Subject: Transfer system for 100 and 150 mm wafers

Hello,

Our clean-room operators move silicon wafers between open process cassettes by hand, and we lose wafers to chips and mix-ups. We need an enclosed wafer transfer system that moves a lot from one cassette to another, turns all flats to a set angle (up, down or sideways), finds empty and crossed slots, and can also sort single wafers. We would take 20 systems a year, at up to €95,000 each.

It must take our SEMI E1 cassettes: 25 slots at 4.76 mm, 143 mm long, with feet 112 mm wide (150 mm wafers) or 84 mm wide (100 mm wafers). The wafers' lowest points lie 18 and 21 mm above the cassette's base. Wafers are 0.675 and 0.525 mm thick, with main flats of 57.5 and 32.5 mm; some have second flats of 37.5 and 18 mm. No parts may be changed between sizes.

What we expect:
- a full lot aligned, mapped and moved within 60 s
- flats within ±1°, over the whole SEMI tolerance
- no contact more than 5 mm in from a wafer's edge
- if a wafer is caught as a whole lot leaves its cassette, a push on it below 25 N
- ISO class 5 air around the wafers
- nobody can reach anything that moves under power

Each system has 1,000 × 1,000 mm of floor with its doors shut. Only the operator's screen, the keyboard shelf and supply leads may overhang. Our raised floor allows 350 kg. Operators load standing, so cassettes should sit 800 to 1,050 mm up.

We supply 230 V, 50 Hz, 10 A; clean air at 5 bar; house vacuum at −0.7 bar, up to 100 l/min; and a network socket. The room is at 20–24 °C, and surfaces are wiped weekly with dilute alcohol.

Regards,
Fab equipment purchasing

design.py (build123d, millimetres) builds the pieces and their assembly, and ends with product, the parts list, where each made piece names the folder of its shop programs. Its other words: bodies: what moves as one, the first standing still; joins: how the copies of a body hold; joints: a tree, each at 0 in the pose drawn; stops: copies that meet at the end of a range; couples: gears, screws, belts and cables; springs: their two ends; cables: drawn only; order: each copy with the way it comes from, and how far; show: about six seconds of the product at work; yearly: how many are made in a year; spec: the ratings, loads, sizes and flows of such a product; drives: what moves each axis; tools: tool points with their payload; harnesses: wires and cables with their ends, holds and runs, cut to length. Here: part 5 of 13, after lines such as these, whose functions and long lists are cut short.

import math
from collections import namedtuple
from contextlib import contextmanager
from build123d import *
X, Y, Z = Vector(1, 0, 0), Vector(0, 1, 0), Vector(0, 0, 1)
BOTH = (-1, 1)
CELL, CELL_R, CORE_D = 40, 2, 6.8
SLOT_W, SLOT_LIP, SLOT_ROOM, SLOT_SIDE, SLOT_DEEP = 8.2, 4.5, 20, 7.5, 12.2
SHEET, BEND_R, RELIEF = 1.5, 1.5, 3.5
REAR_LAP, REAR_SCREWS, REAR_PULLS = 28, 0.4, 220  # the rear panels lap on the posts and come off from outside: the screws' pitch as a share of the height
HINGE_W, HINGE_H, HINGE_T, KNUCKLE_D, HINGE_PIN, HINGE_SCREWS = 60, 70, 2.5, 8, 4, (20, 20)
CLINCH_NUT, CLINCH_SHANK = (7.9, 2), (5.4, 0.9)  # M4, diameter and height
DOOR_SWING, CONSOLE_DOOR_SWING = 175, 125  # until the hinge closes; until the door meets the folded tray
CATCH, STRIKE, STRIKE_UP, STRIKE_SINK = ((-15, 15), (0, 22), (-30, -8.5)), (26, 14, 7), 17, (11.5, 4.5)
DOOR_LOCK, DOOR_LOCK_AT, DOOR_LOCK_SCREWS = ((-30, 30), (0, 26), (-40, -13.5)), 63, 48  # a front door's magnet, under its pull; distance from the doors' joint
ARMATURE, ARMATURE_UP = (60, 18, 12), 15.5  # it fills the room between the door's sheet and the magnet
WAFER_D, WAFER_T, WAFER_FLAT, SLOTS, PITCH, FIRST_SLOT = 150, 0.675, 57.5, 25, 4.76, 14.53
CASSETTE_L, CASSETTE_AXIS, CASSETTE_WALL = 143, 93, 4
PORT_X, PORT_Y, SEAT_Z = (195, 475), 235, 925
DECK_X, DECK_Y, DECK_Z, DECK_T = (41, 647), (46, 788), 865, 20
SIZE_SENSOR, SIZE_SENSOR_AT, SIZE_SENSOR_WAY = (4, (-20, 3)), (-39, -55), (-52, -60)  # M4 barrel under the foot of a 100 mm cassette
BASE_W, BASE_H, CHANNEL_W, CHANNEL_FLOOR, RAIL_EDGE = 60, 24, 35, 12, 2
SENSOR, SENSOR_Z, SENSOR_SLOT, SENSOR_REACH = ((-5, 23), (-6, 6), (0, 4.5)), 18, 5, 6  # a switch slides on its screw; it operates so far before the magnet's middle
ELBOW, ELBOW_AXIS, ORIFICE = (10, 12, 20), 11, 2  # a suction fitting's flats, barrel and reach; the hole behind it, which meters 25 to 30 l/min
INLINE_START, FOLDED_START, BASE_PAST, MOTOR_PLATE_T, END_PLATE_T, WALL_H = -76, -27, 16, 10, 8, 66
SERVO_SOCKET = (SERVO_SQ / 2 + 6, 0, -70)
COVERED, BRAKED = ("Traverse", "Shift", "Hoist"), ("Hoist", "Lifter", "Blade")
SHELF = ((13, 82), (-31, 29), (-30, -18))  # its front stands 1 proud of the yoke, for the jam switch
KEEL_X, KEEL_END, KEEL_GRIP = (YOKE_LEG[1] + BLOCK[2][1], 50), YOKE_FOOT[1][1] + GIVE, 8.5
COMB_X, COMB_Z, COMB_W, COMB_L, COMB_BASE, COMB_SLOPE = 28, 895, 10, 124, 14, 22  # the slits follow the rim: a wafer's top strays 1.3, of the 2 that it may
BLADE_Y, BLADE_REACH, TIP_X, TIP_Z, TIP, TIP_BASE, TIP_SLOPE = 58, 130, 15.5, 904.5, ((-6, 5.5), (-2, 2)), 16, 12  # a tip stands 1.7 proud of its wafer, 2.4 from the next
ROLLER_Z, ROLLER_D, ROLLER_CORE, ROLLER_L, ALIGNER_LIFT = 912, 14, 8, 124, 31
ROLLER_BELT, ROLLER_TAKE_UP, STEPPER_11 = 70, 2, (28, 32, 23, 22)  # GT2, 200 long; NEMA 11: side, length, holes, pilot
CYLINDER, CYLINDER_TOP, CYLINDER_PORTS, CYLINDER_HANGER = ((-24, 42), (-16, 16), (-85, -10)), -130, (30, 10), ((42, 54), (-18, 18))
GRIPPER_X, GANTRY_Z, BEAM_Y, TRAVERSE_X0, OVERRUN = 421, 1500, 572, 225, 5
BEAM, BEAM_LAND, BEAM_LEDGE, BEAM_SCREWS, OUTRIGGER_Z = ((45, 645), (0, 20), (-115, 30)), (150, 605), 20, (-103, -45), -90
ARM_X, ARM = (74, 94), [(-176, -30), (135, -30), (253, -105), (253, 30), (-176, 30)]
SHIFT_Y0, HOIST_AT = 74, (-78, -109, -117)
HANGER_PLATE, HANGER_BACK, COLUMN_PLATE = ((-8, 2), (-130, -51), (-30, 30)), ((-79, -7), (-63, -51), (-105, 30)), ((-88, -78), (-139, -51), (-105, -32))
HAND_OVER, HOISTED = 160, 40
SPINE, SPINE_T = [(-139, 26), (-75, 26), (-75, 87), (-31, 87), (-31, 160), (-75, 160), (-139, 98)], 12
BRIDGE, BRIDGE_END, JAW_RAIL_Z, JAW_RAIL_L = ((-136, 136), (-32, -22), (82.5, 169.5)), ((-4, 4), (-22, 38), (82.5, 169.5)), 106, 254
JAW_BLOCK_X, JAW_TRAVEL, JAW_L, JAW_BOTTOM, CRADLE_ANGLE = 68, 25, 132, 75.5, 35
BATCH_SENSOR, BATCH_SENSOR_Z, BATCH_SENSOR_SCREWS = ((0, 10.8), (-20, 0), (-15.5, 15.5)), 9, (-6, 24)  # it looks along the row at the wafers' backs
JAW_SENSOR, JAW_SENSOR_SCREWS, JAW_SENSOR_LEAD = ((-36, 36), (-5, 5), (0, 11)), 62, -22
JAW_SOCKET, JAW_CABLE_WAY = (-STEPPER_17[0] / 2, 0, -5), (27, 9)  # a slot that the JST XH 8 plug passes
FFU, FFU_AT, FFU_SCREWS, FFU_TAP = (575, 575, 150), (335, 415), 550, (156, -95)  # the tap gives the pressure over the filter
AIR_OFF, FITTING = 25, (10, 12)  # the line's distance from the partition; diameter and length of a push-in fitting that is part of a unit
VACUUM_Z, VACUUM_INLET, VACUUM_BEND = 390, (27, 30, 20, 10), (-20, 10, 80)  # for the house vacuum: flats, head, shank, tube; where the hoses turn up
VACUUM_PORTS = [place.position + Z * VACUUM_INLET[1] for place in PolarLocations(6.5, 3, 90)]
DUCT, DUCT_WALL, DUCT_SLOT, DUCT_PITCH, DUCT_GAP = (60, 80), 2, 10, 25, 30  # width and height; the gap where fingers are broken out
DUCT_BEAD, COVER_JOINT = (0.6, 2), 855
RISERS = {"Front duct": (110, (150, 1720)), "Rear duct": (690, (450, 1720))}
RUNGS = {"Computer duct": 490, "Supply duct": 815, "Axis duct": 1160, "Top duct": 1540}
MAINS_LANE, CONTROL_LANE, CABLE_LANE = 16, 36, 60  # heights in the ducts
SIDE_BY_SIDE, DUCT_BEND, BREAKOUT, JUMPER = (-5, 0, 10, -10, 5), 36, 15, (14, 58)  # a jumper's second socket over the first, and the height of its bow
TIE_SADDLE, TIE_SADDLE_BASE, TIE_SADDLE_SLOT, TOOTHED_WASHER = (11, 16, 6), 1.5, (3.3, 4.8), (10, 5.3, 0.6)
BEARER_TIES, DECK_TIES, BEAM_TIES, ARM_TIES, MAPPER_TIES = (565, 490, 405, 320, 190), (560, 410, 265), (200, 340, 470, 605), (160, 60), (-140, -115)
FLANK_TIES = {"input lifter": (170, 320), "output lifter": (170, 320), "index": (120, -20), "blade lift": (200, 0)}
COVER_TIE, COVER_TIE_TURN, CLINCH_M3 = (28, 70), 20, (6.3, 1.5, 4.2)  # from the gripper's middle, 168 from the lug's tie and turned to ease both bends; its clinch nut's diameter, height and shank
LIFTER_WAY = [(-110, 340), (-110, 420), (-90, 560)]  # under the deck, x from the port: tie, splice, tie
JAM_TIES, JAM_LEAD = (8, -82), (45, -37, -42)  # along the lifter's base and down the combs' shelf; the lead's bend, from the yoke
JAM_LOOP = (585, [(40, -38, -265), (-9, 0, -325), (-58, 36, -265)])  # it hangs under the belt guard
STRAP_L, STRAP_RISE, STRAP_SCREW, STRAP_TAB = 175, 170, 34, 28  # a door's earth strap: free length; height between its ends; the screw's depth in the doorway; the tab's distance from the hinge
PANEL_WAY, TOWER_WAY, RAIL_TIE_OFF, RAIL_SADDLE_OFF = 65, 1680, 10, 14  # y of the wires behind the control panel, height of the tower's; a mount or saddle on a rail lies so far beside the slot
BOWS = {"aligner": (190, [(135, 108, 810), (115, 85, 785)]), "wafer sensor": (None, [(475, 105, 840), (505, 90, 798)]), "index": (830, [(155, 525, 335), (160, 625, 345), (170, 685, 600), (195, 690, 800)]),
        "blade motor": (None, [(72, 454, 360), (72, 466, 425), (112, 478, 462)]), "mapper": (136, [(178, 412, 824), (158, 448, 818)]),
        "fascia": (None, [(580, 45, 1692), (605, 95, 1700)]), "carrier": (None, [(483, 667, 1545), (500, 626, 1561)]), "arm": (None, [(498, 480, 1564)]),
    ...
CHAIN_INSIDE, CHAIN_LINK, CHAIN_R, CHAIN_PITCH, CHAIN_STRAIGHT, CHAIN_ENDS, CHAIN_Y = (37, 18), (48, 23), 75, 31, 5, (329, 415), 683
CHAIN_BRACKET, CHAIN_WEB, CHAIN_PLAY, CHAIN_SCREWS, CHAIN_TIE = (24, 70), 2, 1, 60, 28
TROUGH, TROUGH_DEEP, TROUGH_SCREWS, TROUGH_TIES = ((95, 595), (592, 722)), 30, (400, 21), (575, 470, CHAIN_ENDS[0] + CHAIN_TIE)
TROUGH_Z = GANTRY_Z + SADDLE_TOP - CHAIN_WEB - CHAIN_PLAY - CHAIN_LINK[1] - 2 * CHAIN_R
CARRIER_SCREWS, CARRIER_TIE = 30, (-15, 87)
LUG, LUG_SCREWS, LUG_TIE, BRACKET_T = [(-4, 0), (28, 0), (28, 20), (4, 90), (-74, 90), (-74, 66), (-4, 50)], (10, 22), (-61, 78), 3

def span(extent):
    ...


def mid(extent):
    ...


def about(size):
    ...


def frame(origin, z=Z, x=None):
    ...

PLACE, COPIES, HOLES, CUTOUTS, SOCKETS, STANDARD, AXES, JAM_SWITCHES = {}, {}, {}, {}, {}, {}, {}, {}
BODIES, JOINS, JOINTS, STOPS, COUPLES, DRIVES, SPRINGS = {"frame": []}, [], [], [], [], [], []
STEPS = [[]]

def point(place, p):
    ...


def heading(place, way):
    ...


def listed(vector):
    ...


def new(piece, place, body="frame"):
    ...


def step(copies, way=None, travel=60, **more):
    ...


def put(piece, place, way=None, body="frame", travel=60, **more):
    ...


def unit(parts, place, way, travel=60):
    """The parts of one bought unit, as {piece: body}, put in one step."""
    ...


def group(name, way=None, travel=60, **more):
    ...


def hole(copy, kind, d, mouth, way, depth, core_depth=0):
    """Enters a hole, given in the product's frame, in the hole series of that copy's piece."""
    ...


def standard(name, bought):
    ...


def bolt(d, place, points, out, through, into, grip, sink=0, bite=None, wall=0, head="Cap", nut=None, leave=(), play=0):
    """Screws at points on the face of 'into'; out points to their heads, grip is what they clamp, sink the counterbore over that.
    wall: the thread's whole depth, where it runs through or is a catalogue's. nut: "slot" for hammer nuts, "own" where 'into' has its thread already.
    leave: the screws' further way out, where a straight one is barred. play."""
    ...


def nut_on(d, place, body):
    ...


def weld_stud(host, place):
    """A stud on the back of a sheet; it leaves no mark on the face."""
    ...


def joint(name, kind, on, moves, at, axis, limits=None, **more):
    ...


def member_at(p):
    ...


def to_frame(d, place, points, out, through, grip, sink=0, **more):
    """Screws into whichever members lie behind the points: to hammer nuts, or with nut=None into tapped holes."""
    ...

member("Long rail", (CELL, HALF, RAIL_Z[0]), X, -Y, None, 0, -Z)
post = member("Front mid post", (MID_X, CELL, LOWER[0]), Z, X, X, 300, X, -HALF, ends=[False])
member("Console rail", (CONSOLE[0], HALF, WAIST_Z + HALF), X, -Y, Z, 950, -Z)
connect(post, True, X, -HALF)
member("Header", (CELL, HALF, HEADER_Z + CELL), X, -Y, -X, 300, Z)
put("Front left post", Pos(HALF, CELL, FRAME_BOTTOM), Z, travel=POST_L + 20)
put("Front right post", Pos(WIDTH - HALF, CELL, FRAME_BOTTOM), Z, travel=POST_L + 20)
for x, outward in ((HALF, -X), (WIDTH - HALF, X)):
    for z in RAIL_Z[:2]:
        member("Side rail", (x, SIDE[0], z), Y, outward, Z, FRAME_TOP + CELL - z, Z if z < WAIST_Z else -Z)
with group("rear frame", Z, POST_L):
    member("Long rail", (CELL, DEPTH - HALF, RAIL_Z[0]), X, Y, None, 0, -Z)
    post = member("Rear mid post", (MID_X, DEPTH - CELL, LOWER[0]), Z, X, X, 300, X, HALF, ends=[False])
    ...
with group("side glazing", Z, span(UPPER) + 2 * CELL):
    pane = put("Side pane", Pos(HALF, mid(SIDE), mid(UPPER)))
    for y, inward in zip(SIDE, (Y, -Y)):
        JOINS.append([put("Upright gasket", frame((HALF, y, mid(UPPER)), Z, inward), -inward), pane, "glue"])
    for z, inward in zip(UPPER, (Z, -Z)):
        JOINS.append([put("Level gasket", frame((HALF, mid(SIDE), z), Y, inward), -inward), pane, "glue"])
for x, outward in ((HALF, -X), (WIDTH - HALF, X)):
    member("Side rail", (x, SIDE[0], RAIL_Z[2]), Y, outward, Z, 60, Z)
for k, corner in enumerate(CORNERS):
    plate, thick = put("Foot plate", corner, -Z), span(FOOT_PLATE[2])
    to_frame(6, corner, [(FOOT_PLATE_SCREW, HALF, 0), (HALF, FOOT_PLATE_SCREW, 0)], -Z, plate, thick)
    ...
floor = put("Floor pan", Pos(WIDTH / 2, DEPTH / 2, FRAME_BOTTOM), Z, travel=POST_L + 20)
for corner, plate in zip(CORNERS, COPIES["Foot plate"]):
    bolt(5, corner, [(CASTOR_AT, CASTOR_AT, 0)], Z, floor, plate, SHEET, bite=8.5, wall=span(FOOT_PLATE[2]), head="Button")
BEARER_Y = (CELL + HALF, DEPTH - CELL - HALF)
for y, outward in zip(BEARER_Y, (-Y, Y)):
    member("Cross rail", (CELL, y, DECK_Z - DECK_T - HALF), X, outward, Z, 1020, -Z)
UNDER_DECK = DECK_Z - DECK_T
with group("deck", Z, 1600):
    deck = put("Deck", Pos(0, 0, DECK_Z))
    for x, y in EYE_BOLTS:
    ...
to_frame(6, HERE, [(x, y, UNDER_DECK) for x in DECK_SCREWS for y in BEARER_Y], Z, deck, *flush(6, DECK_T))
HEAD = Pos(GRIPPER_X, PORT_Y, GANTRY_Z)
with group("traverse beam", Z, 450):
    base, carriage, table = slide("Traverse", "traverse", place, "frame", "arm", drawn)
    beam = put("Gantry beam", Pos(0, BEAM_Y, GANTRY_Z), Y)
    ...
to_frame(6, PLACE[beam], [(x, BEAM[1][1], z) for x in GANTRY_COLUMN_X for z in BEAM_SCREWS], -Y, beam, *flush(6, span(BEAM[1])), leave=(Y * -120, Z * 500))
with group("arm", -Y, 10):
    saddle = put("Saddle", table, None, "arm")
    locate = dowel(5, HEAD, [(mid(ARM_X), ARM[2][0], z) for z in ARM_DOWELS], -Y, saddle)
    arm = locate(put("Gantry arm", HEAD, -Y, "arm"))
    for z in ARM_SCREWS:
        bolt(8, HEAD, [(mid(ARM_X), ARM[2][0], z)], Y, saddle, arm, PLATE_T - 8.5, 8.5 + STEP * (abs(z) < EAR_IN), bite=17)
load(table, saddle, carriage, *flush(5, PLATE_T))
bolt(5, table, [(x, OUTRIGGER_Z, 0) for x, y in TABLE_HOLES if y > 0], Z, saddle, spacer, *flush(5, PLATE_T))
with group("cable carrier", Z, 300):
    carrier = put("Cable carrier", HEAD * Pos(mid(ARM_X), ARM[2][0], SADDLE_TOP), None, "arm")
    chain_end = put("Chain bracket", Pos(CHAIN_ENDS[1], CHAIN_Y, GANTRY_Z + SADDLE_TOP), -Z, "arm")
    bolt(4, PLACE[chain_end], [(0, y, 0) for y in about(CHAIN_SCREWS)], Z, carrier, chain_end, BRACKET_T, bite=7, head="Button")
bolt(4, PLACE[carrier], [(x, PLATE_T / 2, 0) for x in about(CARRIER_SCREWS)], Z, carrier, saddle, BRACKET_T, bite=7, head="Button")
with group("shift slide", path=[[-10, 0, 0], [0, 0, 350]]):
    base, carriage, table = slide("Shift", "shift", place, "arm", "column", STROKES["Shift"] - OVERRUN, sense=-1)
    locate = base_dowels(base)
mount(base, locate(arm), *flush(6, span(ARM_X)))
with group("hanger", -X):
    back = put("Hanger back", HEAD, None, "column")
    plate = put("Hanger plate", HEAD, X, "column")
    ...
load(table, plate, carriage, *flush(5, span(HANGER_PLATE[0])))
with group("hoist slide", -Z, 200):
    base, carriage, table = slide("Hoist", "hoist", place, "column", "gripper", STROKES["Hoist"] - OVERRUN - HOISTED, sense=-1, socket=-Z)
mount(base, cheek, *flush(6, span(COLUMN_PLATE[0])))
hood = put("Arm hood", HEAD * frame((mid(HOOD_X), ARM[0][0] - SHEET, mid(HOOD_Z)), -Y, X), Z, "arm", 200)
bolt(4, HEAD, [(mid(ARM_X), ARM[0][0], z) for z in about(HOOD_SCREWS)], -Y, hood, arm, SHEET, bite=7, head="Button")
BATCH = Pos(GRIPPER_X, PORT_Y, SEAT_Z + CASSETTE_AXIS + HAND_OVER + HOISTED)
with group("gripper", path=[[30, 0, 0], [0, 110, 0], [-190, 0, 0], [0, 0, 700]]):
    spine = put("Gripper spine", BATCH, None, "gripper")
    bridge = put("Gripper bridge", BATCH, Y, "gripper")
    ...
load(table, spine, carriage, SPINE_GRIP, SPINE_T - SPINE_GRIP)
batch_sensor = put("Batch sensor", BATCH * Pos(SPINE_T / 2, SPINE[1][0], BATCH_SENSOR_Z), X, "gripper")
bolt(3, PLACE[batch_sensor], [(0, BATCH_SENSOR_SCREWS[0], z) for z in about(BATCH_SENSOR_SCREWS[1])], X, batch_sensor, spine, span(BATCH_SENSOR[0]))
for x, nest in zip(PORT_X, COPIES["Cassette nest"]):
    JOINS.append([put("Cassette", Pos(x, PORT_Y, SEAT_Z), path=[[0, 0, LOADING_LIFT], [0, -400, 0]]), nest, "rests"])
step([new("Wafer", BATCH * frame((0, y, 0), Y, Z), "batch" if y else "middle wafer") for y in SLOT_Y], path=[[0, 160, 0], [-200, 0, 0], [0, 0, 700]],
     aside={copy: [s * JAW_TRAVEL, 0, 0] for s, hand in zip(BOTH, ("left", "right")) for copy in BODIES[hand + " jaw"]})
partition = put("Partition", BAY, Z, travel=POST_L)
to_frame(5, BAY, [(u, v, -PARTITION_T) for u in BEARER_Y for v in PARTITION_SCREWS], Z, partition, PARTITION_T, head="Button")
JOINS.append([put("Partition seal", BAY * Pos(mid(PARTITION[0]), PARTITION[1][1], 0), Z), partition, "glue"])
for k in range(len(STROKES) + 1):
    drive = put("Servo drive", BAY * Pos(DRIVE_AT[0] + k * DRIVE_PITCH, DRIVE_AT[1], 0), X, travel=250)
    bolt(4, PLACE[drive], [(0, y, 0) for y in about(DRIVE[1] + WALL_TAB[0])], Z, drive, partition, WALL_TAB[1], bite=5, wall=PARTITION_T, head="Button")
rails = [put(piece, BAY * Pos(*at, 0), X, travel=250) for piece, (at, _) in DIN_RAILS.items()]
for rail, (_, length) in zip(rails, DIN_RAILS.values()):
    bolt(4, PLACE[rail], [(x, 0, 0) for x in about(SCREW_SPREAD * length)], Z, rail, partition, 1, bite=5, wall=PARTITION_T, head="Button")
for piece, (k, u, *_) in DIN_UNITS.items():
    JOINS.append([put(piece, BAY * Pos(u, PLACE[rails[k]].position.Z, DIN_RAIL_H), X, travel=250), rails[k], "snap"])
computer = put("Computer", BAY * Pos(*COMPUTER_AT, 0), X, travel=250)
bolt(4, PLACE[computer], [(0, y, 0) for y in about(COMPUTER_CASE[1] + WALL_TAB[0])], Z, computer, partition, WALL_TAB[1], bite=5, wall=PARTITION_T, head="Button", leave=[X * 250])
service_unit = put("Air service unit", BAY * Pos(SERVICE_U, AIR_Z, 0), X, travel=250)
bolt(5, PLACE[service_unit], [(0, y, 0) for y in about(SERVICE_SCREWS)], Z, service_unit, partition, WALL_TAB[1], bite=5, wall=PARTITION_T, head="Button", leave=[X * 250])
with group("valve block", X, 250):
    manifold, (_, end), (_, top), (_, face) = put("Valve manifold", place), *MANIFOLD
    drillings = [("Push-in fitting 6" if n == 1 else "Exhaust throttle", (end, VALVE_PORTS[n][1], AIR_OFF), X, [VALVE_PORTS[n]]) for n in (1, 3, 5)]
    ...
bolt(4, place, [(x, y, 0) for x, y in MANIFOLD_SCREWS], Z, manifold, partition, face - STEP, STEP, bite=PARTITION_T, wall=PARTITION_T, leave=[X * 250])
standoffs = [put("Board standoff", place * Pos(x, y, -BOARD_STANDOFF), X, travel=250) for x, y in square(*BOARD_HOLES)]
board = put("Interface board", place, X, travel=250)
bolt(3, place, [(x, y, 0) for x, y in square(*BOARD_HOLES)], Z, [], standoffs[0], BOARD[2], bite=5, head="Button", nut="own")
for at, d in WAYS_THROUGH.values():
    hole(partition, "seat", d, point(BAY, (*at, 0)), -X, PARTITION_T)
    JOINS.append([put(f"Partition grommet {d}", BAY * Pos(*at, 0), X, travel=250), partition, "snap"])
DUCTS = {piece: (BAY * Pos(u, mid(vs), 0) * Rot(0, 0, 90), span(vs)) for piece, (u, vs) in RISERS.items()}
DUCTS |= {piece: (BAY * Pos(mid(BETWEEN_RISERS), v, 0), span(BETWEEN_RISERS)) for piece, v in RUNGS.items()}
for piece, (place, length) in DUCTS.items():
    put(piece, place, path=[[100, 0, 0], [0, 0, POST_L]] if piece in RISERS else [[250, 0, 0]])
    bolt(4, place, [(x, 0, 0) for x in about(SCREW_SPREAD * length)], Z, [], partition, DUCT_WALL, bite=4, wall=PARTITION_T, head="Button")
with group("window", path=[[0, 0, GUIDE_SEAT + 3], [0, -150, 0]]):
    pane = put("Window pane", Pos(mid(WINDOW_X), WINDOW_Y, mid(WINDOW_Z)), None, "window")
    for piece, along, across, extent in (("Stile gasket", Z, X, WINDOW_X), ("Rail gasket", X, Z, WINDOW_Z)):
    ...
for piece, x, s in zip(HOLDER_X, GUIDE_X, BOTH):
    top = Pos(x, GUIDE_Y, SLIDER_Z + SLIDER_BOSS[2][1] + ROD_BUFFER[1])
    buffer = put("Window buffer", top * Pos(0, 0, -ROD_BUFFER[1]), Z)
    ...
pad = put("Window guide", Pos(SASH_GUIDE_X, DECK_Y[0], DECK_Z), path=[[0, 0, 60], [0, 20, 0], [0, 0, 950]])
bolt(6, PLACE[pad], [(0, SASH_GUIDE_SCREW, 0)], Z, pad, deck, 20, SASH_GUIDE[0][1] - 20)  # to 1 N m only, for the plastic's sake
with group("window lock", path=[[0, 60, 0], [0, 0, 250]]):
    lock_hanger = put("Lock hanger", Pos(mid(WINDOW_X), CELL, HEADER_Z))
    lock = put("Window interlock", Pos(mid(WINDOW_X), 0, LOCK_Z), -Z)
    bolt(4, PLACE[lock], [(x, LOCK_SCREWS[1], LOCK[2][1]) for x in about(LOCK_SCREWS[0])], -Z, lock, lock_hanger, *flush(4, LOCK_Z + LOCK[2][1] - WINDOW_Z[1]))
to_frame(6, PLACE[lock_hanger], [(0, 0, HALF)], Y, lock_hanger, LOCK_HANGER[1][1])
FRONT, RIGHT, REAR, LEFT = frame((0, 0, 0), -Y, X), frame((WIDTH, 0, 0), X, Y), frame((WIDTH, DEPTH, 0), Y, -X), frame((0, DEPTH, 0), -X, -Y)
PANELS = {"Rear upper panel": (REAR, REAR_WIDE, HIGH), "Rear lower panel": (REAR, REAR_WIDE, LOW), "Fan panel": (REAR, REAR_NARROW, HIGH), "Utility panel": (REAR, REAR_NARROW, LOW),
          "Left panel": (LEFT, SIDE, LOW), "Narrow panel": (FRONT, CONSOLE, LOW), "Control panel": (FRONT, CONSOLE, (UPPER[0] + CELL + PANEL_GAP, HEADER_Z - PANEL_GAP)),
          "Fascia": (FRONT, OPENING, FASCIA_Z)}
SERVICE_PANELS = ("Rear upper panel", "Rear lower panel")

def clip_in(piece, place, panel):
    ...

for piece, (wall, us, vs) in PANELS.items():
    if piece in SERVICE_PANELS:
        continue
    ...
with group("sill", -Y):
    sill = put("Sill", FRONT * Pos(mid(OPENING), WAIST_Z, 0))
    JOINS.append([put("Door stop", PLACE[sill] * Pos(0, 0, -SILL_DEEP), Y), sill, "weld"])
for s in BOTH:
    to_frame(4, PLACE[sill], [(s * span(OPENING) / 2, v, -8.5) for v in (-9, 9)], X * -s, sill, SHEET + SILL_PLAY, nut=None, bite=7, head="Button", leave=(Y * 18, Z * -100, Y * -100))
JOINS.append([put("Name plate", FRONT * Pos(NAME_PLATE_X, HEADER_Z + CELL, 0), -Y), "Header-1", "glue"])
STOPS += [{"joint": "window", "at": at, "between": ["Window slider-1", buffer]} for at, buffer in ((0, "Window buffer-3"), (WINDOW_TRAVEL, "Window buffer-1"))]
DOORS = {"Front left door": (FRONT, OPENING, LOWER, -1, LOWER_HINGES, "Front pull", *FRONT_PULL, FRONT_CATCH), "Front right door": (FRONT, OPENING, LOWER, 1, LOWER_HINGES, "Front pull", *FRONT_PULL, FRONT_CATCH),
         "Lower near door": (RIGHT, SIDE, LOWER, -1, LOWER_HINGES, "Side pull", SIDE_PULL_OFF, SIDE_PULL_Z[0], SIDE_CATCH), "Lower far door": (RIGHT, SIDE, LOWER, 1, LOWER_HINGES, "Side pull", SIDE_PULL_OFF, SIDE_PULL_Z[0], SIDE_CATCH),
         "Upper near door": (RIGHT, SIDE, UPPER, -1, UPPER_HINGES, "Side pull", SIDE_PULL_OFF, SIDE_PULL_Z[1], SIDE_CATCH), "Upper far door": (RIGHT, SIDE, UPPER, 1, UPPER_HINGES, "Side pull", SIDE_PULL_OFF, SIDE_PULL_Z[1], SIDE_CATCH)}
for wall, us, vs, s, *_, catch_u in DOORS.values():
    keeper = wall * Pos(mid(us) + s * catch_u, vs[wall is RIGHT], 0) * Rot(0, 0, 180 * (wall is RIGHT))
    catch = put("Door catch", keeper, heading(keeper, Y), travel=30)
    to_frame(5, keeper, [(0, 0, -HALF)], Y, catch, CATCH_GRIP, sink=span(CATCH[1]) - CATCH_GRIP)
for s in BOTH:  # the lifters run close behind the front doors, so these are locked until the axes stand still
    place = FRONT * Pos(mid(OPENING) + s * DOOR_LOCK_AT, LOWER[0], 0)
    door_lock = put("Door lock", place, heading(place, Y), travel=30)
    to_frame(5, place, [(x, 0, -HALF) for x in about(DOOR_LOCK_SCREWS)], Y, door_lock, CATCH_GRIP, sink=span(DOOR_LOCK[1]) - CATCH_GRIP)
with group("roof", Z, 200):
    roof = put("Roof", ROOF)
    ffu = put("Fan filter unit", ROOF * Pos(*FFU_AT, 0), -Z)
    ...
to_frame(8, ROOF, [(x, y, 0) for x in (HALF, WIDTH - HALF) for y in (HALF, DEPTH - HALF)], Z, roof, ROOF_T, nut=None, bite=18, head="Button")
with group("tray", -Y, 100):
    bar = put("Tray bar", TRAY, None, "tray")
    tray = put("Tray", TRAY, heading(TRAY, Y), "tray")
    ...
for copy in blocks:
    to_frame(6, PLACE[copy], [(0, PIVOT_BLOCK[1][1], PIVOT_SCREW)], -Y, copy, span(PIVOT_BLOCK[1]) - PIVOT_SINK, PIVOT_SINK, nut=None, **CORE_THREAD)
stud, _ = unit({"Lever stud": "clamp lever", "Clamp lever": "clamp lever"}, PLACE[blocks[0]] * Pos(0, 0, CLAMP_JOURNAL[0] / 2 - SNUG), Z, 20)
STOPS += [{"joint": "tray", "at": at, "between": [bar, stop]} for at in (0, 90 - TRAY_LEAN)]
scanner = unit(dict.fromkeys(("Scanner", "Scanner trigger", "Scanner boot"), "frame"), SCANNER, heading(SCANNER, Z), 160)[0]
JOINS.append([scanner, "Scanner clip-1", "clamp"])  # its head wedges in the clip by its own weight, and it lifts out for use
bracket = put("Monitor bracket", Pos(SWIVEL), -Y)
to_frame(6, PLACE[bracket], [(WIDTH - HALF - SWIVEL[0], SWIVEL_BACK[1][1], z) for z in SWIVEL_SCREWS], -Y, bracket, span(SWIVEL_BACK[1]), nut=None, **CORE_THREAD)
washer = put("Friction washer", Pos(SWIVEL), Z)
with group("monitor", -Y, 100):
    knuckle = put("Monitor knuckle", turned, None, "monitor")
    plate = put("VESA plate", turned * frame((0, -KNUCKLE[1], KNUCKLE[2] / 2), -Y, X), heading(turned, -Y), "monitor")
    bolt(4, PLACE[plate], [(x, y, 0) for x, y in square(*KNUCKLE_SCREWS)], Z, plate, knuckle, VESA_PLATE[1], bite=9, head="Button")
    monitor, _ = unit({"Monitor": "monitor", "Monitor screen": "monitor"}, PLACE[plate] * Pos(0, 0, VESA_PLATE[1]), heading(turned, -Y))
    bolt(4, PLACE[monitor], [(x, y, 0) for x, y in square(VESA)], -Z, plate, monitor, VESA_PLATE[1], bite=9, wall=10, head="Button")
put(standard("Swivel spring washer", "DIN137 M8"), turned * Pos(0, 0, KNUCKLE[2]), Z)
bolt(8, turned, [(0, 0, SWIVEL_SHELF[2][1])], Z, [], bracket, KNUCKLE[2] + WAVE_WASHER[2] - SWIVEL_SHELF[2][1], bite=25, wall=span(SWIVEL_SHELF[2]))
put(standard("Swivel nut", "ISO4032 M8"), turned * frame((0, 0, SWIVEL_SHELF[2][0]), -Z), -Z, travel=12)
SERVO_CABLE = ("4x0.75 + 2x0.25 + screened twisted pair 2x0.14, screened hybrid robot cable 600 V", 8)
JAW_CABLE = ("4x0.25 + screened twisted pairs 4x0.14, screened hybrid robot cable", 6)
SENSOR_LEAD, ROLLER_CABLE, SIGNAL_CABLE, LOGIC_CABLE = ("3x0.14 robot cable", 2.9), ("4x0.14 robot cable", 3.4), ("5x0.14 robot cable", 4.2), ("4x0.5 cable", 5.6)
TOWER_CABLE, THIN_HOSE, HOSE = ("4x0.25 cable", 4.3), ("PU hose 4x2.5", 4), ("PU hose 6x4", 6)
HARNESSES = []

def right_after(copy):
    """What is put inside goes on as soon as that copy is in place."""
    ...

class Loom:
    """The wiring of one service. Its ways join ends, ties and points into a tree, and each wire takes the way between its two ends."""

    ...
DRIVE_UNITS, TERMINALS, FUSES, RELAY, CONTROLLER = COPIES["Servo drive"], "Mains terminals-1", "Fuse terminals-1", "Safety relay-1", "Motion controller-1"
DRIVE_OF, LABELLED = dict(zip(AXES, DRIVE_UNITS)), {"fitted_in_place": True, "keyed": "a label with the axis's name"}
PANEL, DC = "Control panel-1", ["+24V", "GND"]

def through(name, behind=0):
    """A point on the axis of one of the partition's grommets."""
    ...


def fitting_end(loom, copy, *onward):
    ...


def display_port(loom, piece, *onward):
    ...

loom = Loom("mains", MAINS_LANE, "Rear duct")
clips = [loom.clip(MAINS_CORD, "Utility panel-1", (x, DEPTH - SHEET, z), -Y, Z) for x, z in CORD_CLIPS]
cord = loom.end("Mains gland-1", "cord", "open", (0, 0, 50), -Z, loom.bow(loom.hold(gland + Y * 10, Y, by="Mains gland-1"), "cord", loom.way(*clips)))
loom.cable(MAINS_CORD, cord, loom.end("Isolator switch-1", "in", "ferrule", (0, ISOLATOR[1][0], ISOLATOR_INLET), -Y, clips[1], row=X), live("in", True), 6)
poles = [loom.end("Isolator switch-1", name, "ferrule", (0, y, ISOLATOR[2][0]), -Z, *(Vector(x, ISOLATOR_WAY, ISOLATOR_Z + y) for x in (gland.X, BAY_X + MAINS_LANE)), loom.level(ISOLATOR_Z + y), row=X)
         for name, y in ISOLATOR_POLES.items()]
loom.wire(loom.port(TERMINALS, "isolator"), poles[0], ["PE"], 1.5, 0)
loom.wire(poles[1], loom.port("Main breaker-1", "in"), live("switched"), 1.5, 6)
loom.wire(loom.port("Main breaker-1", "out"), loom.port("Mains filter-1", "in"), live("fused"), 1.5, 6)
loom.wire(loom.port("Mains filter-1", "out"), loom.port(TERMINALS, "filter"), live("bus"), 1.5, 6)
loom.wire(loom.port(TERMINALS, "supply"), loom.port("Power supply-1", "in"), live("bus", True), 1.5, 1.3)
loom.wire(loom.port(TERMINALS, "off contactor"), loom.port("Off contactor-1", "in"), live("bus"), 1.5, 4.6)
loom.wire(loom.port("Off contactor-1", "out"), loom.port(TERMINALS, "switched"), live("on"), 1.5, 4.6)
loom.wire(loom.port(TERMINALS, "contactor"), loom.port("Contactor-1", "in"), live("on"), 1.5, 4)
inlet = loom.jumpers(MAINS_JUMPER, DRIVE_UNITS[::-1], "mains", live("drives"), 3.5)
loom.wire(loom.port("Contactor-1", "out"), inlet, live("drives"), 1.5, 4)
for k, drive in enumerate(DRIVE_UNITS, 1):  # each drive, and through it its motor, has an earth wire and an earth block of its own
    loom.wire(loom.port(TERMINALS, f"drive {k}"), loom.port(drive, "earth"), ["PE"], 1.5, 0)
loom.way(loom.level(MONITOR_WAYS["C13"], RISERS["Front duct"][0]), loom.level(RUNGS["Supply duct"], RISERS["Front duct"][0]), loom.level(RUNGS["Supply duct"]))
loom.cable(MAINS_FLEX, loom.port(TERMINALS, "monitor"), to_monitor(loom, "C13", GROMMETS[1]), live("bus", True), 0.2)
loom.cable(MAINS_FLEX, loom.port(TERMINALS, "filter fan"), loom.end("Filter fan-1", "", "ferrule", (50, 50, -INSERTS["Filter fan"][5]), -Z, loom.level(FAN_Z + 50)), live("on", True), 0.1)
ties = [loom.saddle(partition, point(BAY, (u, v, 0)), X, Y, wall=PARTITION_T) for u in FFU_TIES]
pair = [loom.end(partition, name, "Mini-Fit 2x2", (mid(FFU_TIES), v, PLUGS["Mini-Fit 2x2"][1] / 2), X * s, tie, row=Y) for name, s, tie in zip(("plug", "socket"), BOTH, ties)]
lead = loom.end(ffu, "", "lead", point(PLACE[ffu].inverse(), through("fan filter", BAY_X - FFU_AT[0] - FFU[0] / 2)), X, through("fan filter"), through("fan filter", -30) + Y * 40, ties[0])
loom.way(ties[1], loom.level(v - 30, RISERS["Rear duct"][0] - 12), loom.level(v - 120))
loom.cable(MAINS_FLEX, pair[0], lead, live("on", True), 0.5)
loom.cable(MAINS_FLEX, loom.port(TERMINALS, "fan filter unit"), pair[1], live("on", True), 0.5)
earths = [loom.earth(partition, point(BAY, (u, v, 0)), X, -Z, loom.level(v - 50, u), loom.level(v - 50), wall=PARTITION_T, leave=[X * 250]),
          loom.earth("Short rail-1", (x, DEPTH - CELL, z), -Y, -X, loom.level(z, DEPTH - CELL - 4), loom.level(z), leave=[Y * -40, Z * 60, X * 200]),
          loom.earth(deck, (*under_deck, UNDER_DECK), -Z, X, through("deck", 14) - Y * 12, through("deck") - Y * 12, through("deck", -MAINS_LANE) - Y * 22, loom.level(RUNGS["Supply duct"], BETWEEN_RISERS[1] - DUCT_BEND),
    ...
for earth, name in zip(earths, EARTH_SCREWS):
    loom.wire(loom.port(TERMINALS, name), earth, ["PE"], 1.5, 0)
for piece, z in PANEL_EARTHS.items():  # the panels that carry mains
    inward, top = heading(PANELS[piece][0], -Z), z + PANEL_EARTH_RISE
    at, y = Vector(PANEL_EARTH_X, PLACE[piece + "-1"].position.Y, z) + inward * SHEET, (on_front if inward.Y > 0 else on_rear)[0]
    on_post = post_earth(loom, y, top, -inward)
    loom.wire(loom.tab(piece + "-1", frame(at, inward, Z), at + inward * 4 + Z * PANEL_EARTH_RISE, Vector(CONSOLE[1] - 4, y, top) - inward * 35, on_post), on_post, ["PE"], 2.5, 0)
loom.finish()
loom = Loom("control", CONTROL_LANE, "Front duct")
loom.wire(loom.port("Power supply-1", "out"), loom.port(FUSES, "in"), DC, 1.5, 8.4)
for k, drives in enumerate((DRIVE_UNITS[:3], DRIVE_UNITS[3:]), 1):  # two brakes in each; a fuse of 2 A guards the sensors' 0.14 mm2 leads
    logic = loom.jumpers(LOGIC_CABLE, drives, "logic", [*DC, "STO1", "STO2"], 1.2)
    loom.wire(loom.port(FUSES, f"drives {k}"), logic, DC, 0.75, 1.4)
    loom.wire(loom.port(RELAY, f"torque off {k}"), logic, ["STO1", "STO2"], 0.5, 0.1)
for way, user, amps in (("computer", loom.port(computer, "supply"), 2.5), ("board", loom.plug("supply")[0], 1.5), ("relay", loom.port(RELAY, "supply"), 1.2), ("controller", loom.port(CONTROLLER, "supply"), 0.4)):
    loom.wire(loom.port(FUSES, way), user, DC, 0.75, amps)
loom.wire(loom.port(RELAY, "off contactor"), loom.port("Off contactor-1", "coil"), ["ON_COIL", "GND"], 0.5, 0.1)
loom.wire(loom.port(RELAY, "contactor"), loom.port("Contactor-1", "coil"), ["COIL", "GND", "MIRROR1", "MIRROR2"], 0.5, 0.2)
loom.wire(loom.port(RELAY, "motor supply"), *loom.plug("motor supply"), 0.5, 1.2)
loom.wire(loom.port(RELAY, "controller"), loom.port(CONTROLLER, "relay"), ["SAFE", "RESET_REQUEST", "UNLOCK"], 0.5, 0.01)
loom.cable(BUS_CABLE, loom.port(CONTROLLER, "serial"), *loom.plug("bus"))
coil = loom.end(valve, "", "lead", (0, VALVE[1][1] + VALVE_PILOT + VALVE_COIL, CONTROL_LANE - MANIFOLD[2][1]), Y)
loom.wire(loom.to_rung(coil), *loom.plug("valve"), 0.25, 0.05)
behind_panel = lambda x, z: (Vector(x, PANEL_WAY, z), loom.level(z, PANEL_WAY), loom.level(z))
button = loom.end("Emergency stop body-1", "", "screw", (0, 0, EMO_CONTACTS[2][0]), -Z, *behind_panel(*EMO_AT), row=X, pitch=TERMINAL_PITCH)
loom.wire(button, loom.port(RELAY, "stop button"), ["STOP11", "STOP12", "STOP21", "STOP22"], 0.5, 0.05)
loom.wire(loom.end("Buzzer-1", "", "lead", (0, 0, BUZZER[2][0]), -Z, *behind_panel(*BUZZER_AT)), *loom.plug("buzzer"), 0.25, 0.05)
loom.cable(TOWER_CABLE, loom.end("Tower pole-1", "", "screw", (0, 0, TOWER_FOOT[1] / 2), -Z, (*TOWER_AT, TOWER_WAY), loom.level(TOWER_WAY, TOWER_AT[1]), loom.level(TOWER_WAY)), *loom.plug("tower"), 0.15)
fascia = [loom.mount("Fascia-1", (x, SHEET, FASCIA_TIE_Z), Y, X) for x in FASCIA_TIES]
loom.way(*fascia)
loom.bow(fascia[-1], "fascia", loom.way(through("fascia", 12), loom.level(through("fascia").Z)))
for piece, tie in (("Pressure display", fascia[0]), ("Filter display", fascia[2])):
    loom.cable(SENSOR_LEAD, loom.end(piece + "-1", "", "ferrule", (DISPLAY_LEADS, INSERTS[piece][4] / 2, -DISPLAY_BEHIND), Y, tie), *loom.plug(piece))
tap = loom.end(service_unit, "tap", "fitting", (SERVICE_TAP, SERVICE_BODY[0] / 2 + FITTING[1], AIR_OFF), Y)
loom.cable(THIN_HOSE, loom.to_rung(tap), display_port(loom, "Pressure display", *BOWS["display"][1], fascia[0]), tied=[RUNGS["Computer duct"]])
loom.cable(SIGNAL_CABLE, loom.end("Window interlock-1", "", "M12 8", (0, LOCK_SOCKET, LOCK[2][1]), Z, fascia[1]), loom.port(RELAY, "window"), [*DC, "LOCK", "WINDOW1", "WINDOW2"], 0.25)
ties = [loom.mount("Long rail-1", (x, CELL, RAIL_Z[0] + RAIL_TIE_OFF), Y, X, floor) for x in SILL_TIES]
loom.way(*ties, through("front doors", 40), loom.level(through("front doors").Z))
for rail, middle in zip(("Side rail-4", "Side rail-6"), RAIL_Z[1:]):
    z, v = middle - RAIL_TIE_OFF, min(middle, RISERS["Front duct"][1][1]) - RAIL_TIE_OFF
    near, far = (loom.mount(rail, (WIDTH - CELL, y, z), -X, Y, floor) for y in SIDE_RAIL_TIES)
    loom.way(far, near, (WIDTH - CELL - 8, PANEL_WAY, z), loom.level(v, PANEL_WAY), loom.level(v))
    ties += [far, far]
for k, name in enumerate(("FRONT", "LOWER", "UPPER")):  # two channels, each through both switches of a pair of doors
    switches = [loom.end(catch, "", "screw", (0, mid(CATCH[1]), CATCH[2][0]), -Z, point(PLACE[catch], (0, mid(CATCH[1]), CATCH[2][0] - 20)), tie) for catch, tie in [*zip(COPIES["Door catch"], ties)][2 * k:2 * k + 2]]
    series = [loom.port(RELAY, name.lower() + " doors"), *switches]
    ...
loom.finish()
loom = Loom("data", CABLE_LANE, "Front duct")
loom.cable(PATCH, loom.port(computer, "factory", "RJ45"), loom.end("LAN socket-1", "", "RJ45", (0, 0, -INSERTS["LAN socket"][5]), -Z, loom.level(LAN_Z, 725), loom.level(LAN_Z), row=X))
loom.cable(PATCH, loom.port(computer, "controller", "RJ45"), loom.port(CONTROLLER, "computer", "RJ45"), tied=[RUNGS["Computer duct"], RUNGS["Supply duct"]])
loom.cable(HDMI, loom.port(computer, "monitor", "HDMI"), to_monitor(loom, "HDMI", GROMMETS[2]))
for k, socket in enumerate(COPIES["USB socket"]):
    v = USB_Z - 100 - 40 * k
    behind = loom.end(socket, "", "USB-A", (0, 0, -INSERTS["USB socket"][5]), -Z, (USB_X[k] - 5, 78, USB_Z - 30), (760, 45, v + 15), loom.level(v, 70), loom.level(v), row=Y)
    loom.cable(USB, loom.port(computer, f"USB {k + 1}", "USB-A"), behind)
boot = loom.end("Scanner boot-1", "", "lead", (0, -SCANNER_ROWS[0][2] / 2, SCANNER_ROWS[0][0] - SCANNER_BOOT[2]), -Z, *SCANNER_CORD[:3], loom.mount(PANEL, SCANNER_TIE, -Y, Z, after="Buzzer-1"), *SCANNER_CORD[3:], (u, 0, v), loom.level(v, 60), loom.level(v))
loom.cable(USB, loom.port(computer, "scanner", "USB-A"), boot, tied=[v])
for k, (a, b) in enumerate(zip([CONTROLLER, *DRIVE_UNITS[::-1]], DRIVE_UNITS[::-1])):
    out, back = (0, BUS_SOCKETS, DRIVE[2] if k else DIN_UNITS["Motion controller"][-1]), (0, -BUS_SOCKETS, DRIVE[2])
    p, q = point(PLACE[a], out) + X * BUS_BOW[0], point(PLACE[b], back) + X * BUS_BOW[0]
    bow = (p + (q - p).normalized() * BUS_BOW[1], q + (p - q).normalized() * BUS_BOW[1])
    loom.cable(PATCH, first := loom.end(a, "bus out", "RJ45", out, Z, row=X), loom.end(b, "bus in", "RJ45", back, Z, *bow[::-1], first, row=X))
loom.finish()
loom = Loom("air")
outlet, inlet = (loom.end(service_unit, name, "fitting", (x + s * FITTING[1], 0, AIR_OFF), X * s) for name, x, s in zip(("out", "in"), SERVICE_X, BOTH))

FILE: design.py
loom.cable(HOSE, loom.end("Air inlet-1", "", "fitting", (0, 0, -20), -Z, inlet), inlet)
loom.cable(HOSE, outlet, fitting_end(loom, "Push-in fitting 6-1", outlet))
tap = loom.end(ffu, "tap", "fitting", (FFU_TAP[0], -FFU[1] / 2 - FITTING[1], FFU_TAP[1]), -Y)
loom.cable(THIN_HOSE, tap, display_port(loom, "Filter display", tap))
loom.finish()


def motor_cable(axis, leaves, *onward):
    """From a drive to its motor; leaves: the way the cable goes from an angled plug.
    The data pair's screen has a pin of its own; the outer braid lies on the M17 plug's shell and on the drive's tenth pin."""
    motor = AXES[axis].motor
    nets = [net if net == "PE" else f"{net} {axis}" for net in ["U", "V", "W", "PE", "DATA+", "DATA-", "SCREEN"] + ["BRAKE+", "BRAKE-"] * ("Brake" in motor)]
    socket = loom.end(motor, "", "M17 9", SERVO_SOCKET, X, *onward, **({"exit": listed(leaves), "row": X.cross(heading(PLACE[motor].inverse(), leaves))} if leaves else {}))
    loom.cable(SERVO_CABLE, loom.port(DRIVE_OF[axis], "motor", "Mini-Fit 2x5", **LABELLED), socket, nets, 0.9)


def sensor_cables(axis, *ties):
    signals = [f"{role} {axis}" for role in ("NEAR", "HOME", "FAR")]
    for sensor, tie, signal in zip(AXES[axis].sensors, ties, signals):
        toward = math.copysign(18, point(PLACE[sensor].inverse(), loom.holds[tie].at).Y)
        bend = [] if axis.title() in COVERED else [point(PLACE[sensor], (-15, toward, 16) if axis == "index" else (-20, toward, 12))]
        loom.cable(SENSOR_LEAD, loom.end(sensor, "", "lead", (SENSOR[0][0], 0, 2.5), -X, *bend, tie), axis + " splice", [*DC, signal], 0.01)
    loom.cable(SIGNAL_CABLE, axis + " splice", loom.port(DRIVE_OF[axis], "sensors", "Micro-Fit 2x3", **LABELLED), [*DC, *signals], 0.03)


def flank_ties(name, places=None):
    """Ties along the sensors' side of a slide's base, in the order in which the leads pass them. places: those of screwed ties, for a loop."""
    base, _, (sensor, *_) = AXES[name]
    out = heading(PLACE[sensor], Z)
    ties = [(loom.saddle if places else loom.mount)(base, point(PLACE[base], (x, 0, BASE_H / 2)) + out * BASE_W / 2, out, heading(PLACE[base], X)) for x in places or FLANK_TIES[name]]
    loom.way(*ties)
    return ties


# Under the deck, at the front
loom = Loom("deck front", CABLE_LANE, "Front duct", bundled=True, aside=-10)
_, right, _, middle, left = ties = [loom.saddle("Cross rail-2", (x, BEARER_Y[0] + RAIL_SADDLE_OFF, UNDER_DECK - CELL), -Z, X) for x in BEARER_TIES]
loom.way(loom.level(through("deck front").Z), through("deck front", 16), *ties)
motor_cable("input lifter", Z, left)
motor_cable("output lifter", Z, right)
below = lambda copy: (*tuple(PLACE[copy].position)[:2], UNDER_DECK - 5)
for sensor, small, x, name, tie in zip(COPIES["Cassette sensor"], COPIES["Size sensor"], PORT_X, ("input", "output"), (left, right)):
    loom.cable(SENSOR_LEAD, loom.end(sensor, "", "M5 3", (0, 0, 0), -Z, below(sensor), point(PLACE[sensor], (15, -50, -120)), tie), *loom.plug(name + " cassette"))
    down = Vector(x, PORT_Y, UNDER_DECK) + Vector(SIZE_SENSOR_WAY)
    loom.cable(SENSOR_LEAD, loom.end(small, "", "lead", (0, 0, SIZE_SENSOR[1][0]), -Z, down + Z * DECK_T, down - Z * 5, point(PLACE[sensor], (24, -50, -116)), tie), *loom.plug(name + " size"))
loom.cable(SENSOR_LEAD, loom.bow(loom.end("Wafer sensor-1", "", "M5 3", (0, 0, 0), -Z), "wafer sensor", ties[0]), *loom.plug("output wafers"))
leads = loom.end("Roller motor-1", "", "lead", (-STEPPER_11[0] / 2, 9, -24), (Y / 2 - X).normalized())
loom.cable(ROLLER_CABLE, loom.bow(leads, "aligner", left), *loom.plug("roller"), 0.7)
loom.cable(SIGNAL_CABLE, loom.end(barrel, "switches", "lead", (CYLINDER_PORTS[0], CYLINDER[1][0], -20), -Y, middle), *loom.plug("aligner"))
on_hanger = loom.way(loom.mount(hanger, point(ram, (CYLINDER_HANGER[0][1], 0, mid(CYLINDER[2]))), X, Z), middle)
for k, (x, fitting) in enumerate(zip(CYLINDER_PORTS, COPIES["Push-in fitting 4"])):
    mouth, radius = Vector(x, 0, CYLINDER[2][0] - FITTING[1]), (CYLINDER_HANGER[0][1] + 12 + 3 * k - x) / 2
    port = loom.end(barrel, f"port {k + 1}", "fitting", mouth, -Z, point(ram, mouth + (X - Z) * radius - Z * 6), point(ram, mouth + X * 2 * radius), on_hanger)
    loom.cable(THIN_HOSE, loom.to_rung(fitting_end(loom, fitting)), port)
loom.finish()

# Under the deck, at the rear: a hanging loop follows the index table
loom = Loom("deck rear", CABLE_LANE, "Rear duct", bundled=True, aside=5)
under = lambda x, y, along: loom.saddle(deck, (x, y, UNDER_DECK), -Z, along)
entry, rear_right, rear_left = (under(x, through("deck").Y, X) for x in DECK_TIES)
loom.way(loom.level(through("deck").Z), through("deck", 30), entry, rear_right, rear_left)
for name, port_x, onward in zip(("input lifter", "output lifter"), PORT_X, (rear_left, entry)):
    first, joined, last = ((port_x + x, y) for x, y in LIFTER_WAY)
    (low, high), over = flank_ties(name), under(*first, Y)
    loom.way(high, over, loom.splice(name, (*joined, UNDER_DECK - 8), Y), under(*last, Y), onward)
    sensor_cables(name, low, low, over)
    (switch, shelf), (fixed,), (length, points) = JAM_SWITCHES[name], flank_ties(name, [JAM_TIES[0]]), JAM_LOOP
    moving = loom.saddle(shelf, point(PLACE[shelf], (KEEL_X[1] - TIE_SADDLE[1] / 2, SHELF[1][0], JAM_TIES[1])), -Y, Z)
    loom.way(moving, *(point(PLACE[shelf], p) for p in points), fixed, loop=length)
    loom.way(fixed, (loom.holds[fixed].at + loom.holds[low].at) / 2 + Y * BREAKOUT, low)
    lead = loom.end(switch, "", "lead", (SENSOR[0][0], 0, 2.5), -X, point(PLACE[shelf], JAM_LEAD), moving)
    loom.cable(SENSOR_LEAD, lead, loom.port(CONTROLLER, name), [*DC, "FREE " + name], 0.01)
far, near = flank_ties("index")
loom.way(near, loom.splice("index", loom.holds[near].at + Vector(4, 40, 0), Y), rear_right)
sensor_cables("index", near, near, far)
motor_cable("index", None, entry)
(middle, near), (low,) = flank_ties("blade lift"), flank_ties("blade lift", [INLINE_START + 16])
top = loom.way(loom.mount("Blade base-1", point(PLACE["Blade base-1"], (325, BASE_W / 2, BASE_H / 2)), -X, (Z - Y).normalized()), middle)
loom.way(near, loom.splice("blade lift", loom.holds[near].at - Vector(4, 0, 30), Z, "index table"), low)
loom.bow(low, "index", rear_left)
sensor_cables("blade lift", near, near, middle)
motor_cable("blade lift", None, *BOWS["blade motor"][1], low)

ties = [loom.hold(point(PLACE["Mapper bracket-1"], (0, y, 0)), Y, -Z, tie="Mapper bracket-1") for y in MAPPER_TIES]
loom.way(ties[0], loom.bow(ties[1], "mapper", top))
loom.cable(SENSOR_LEAD, loom.end(mapper, "", "lead", (0, 0, 0), -Z, point(PLACE[mapper], (0, 0, -46)), point(PLACE[mapper], (0, 13, -60)), ties[0]), *loom.plug("mapper"))
loom.finish()

# On the gantry: a drag chain for the traverse, a level loop for the shift, and a bow for the hoist
loom = Loom("gantry", CABLE_LANE, "Rear duct", bundled=True)
slotted = lambda copy, at: loom.hold(point(PLACE[copy], (*at, BRACKET_T)), Y, Z, tie=copy)
on_beam = [loom.mount(beam, (x, BEAM_Y + mid(BEAM[1]), GANTRY_Z + BEAM[2][1]), Z, X) for x in BEAM_TIES]
loom.way(*on_beam, loom.splice("traverse", through("traverse", 20), X), loom.level(RUNGS["Top duct"], through("traverse").Y), loom.level(RUNGS["Top duct"]))
sensor_cables("traverse", on_beam[1], on_beam[1], on_beam[3])
motor_cable("traverse", X, on_beam[0])
in_trough = [loom.hold((x, CHAIN_Y, TROUGH_Z), -X, Z, tie=trough) for x in TROUGH_TIES]
moving, forward = loom.hold(point(PLACE[chain_end], X * CHAIN_TIE), -X, -Z, tie=carrier), slotted(carrier, CARRIER_TIE)
loom.way(loom.level(through("gantry").Z), through("gantry", 30), *in_trough)
loom.chain = {loom.way(in_trough[-1], moving, loop=round(2 * CHAIN_TIE + CHAIN_STRAIGHT * CHAIN_PITCH + math.pi * CHAIN_R) + 5), moving}
on_arm = [loom.saddle("Gantry arm-1", point(HEAD, (mid(ARM_X), y, BASE_W / 2)), Z, Y) for y in ARM_TIES]
on_cover, on_lug = loom.saddle("Shift side cover-1", point(HEAD, (*COVER_TIE, BASE_W / 2 + SHEET)), Z, Y.rotate(Axis.Z, -COVER_TIE_TURN), nut="own"), slotted(cable_lug, LUG_TIE)
loom.way(on_arm[0], loom.splice("shift", loom.holds[on_arm[0]].at + Vector(0, -50, 9), Y, "arm"), on_arm[1])
sensor_cables("shift", *[on_arm[1]] * 3)
motor_cable("shift", Y, forward)
on_cheek, on_hoist = loom.mount(cheek, point(HEAD, (COLUMN_PLATE[0][0], -72, -95.5)), -X, Z), loom.mount("Hoist base-1", point(HEAD, (HOIST_AT[0], -90, -215)), -X, Z)
loom.way(on_hoist, on_cheek, loom.splice("hoist", loom.holds[on_cheek].at + Vector(-3, 0, 40), Z, "column"))
sensor_cables("hoist", on_cheek, on_cheek, on_hoist)
motor_cable("hoist", Y, on_lug)
on_back, on_bridge = loom.saddle("Hanger back-1", point(HEAD, (-30, HANGER_BACK[1][1], -45)), Y, X), loom.saddle(bridge, point(BATCH, (80, BRIDGE[1][0], 91)), -Y, X)
for bow in ((moving, "carrier", forward), (forward, "arm", on_arm[0]), (on_arm[1], "over shift", on_cover), (on_cover, "shift", on_lug), ("hoist splice", "hoist sensors", on_lug),
            (on_lug, "jaw cable", on_back), (on_back, "hoist", on_bridge)):
    loom.bow(*bow)
loom.cable(JAW_CABLE, loom.end("Jaw motor-1", "", "JST XH 8", JAW_SOCKET, -X, *BOWS["jaw motor"][1], on_bridge, row=Y, fitted_in_place=True), *loom.plug("jaws"), 1)  # both screens lie on GND
loom.cable(SENSOR_LEAD, loom.end(gauge, "", "M5 3", (JAW_SENSOR_LEAD, 0, 0), -Z, *BOWS["jaw sensor"][1], on_bridge), *loom.plug("jaw position"))
on_spine = loom.bow(loom.mount(spine, point(BATCH, (SPINE_T / 2, HOIST_AT[1], mid((SPINE[0][1], SPINE[-1][1])))), X, Z, batch_sensor), "batch sensor", on_bridge)
loom.cable(SENSOR_LEAD, loom.end(batch_sensor, "", "lead", (mid(BATCH_SENSOR[0]), BATCH_SENSOR[1][0], 0), -Y, point(PLACE[batch_sensor], (6, -36, 16)), on_spine), loom.port(CONTROLLER, "batch"), [*DC, "BATCH"])
ties = on_arm[0], loom.bow(loom.mount(cheek, point(HEAD, (COLUMN_PLATE[0][0], HOIST_AT[1], mid(COLUMN_PLATE[2]))), -X, Z), "hoist hose", on_lug), on_bridge
for elbow, tie, at, name in zip(COPIES["Suction elbow"], ties, VACUUM_PORTS, ("shift", "hoist", "gripper")):
    inlet = loom.end("Vacuum inlet-1", name, "fitting", at, Z, point(PLACE["Vacuum inlet-1"], at + Vector(VACUUM_BEND)), loom.level(RISERS["Rear duct"][1][0]))
    loom.cable(HOSE, loom.end(elbow, "", "fitting", (ELBOW[2], 0, ELBOW_AXIS), X, tie), inlet)
loom.finish()

for harness in HARNESSES:
    harness["after"] = STEPS[0][-1]["put"][0]
# The risers' covers are in two lengths, which pass the doorways.
covers = [(piece, DUCTS[piece][0], DUCTS[piece][1], -40) for piece in RUNGS]
covers += [(piece, DUCTS[piece][0] * Pos(mid(part) - mid(vs), 0, 0), span(part), lift) for piece, (_, vs) in RISERS.items() for part, lift in (((vs[0], COVER_JOINT), -8), ((COVER_JOINT, vs[1]), 36))]
for piece, place, length, lift in covers:
    JOINS.append([put(f"Duct cover {length:.0f}", place * Pos(0, 0, DUCT[1]), path=[[30, 0, 0], [0, 2, lift], [200, 0, 0]]), piece + "-1", "snap"])

# ---- The rear panels go on once the wiring is laid. They open the chain and its trough, and the index slide's loop, for service
for piece in SERVICE_PANELS:
    wall, us, vs = PANELS[piece]
    place = wall * Pos(mid(us), mid(vs), SHEET)
    with group(piece.lower(), Y):
        panel = put(piece, place)
        for s in BOTH:
            clip_in("Side pull", place * Pos(s * REAR_PULLS, 0, 0), panel)
    to_frame(4, place, [(x, k * REAR_SCREWS * span(vs), -SHEET) for x in about(span(us) + CELL) for k in (-1, 0, 1)], Z, panel, SHEET, nut=None, bite=SLOT_LIP, wall=SLOT_LIP, head="Button", play=1)

# ---- The doors are hung last. Each door of the electrical bay has an earth strap, which runs along its hinges.
for (piece, (wall, us, vs, s, hinges, pull, pull_u, pull_v, _)), catch in zip(DOORS.items(), COPIES["Door catch"]):
    body, out, pin_u = piece.lower(), heading(wall, Z), mid(us) + s * (span(us) / 2 - 1)
    knuckles = [wall * Pos(pin_u, v, 0) * Rot(0, 0, 90 - 90 * s) for v in hinges]
    strap, loom = wall * Pos(pin_u, mid(hinges), 0), Loom("door earth")
    if wall is RIGHT:
        at, inward = point(strap, (s, STRAP_RISE / 2, -STRAP_SCREW)), heading(wall, X * -s)
        on_post = loom.earth(member_at(at - inward), at, inward, -Z, leave=[inward * 30, X * 200])
    with group(body, out):
        door, leaves = put(piece, wall * Pos(mid(us) + s * (span(us) / 4 - 0.25), mid(vs), 0), None, body), []
        for knuckle in knuckles:
            spots = [(-HINGE_SCREWS[0], k * HINGE_SCREWS[1], 0) for k in BOTH]
            nuts = [new(standard("Clinch nut", "CLINCH M4"), knuckle * frame(Vector(p) - Z * SHEET, -Z), body) for p in spots]
            step(nuts, -out, 20)
            for p, nut in zip(spots, nuts):
                hole(door, "seat", CLINCH_SHANK[0], point(knuckle, p), -out, SHEET)
                JOINS.append([nut, door, "press"])
            leaves.append(unit({"Hinge frame leaf": "frame", "Hinge door leaf": body}, knuckle, out))
            bolt(4, knuckle, spots, Z, leaves[-1][1], nuts[0], HINGE_T, bite=5.5, head="Button", nut="own")
        clip_in(pull, wall * Pos(mid(us) + s * pull_u, pull_v, 0), door)
        place = PLACE[catch] * Pos(0, STRIKE_UP, -SHEET)
        if s < 0:
            with right_after(door):
                weld_stud(door, place * frame((0, 0, 0), -Z))
        strike, web = put("Door strike", place, -out, body), STRIKE[2] - STRIKE_SINK[1]
        if s > 0:
            bolt(4, place, [(0, 0, 0)], Z, door, strike, SHEET, bite=STRIKE[2], head="Button", nut="own")
        nut_on(4, place * frame((0, 0, -web), -Z), body)
        if wall is FRONT:
            place = wall * Pos(mid(us) + s * DOOR_LOCK_AT, vs[0] + ARMATURE_UP, -SHEET)
            with right_after(door):
                weld_stud(door, place * frame((0, 0, 0), -Z))
            put("Lock armature", place, -out, body)
            nut_on(4, place * frame((0, 0, -web), -Z), body)
        if wall is RIGHT:
            on_door = loom.tab(door, strap * frame((-s * STRAP_TAB, -STRAP_RISE / 2, -SHEET), -Z, Y))
            loom.wire(loom.way(on_post, point(strap, (-s * 2 * STRAP_TAB, 0, -STRAP_SCREW)), on_door, loop=STRAP_L), on_door, ["PE"], 2.5, 0)
            loom.finish()
            HARNESSES[-1]["after"] = loom.ends[on_post].entry["on"]
    for knuckle, (leaf, _) in zip(knuckles, leaves):
        to_frame(4, knuckle, [(HINGE_SCREWS[0], k * HINGE_SCREWS[1], 0) for k in BOTH], Z, leaf, HINGE_T, nut=None, bite=5.5, wall=SLOT_LIP, head="Button")
    joint(body, "hinge", "frame", body, point(wall, (pin_u, mid(vs), KNUCKLE_D / 2)), Z * s, (0, CONSOLE_DOOR_SWING if piece == "Upper near door" else DOOR_SWING), holds_by=[catch, strike])
    STOPS.append({"joint": body, "at": 0, "between": [strike, catch]})


# ---- The cycle: the batch is set down at the input, aligned and mapped; the blade picks one wafer; then the batch goes to the output.
# Single wafers are sorted at the input, by the blade, the empty gripper and the shift. The jaws take every wafer that is lifted: none passes between others
def meeting(x, z):
    """The lift at which a comb or blade tip, so far from the middle, meets the wafers in their cassette."""
    return round(SEAT_Z + CASSETTE_AXIS - math.sqrt(WAFER_D ** 2 / 4 - x ** 2) - z, 2)


def carried(lifter, high, gap=0):
    return {lifter: meeting(COMB_X, COMB_Z) + high - gap, "batch": high - HAND_OVER, "middle wafer": high - HAND_OVER}


def set_down(lifter):
    return [({"hoist": -HOISTED}, 0.2), ({"jaws": JAW_TRAVEL}, 0.2), (carried(lifter, 0), 0.5)]


BLADE_MEETS, ROLLER_MEETS = meeting(TIP_X, TIP_Z), meeting(0, ROLLER_Z + ROLLER_D / 2)
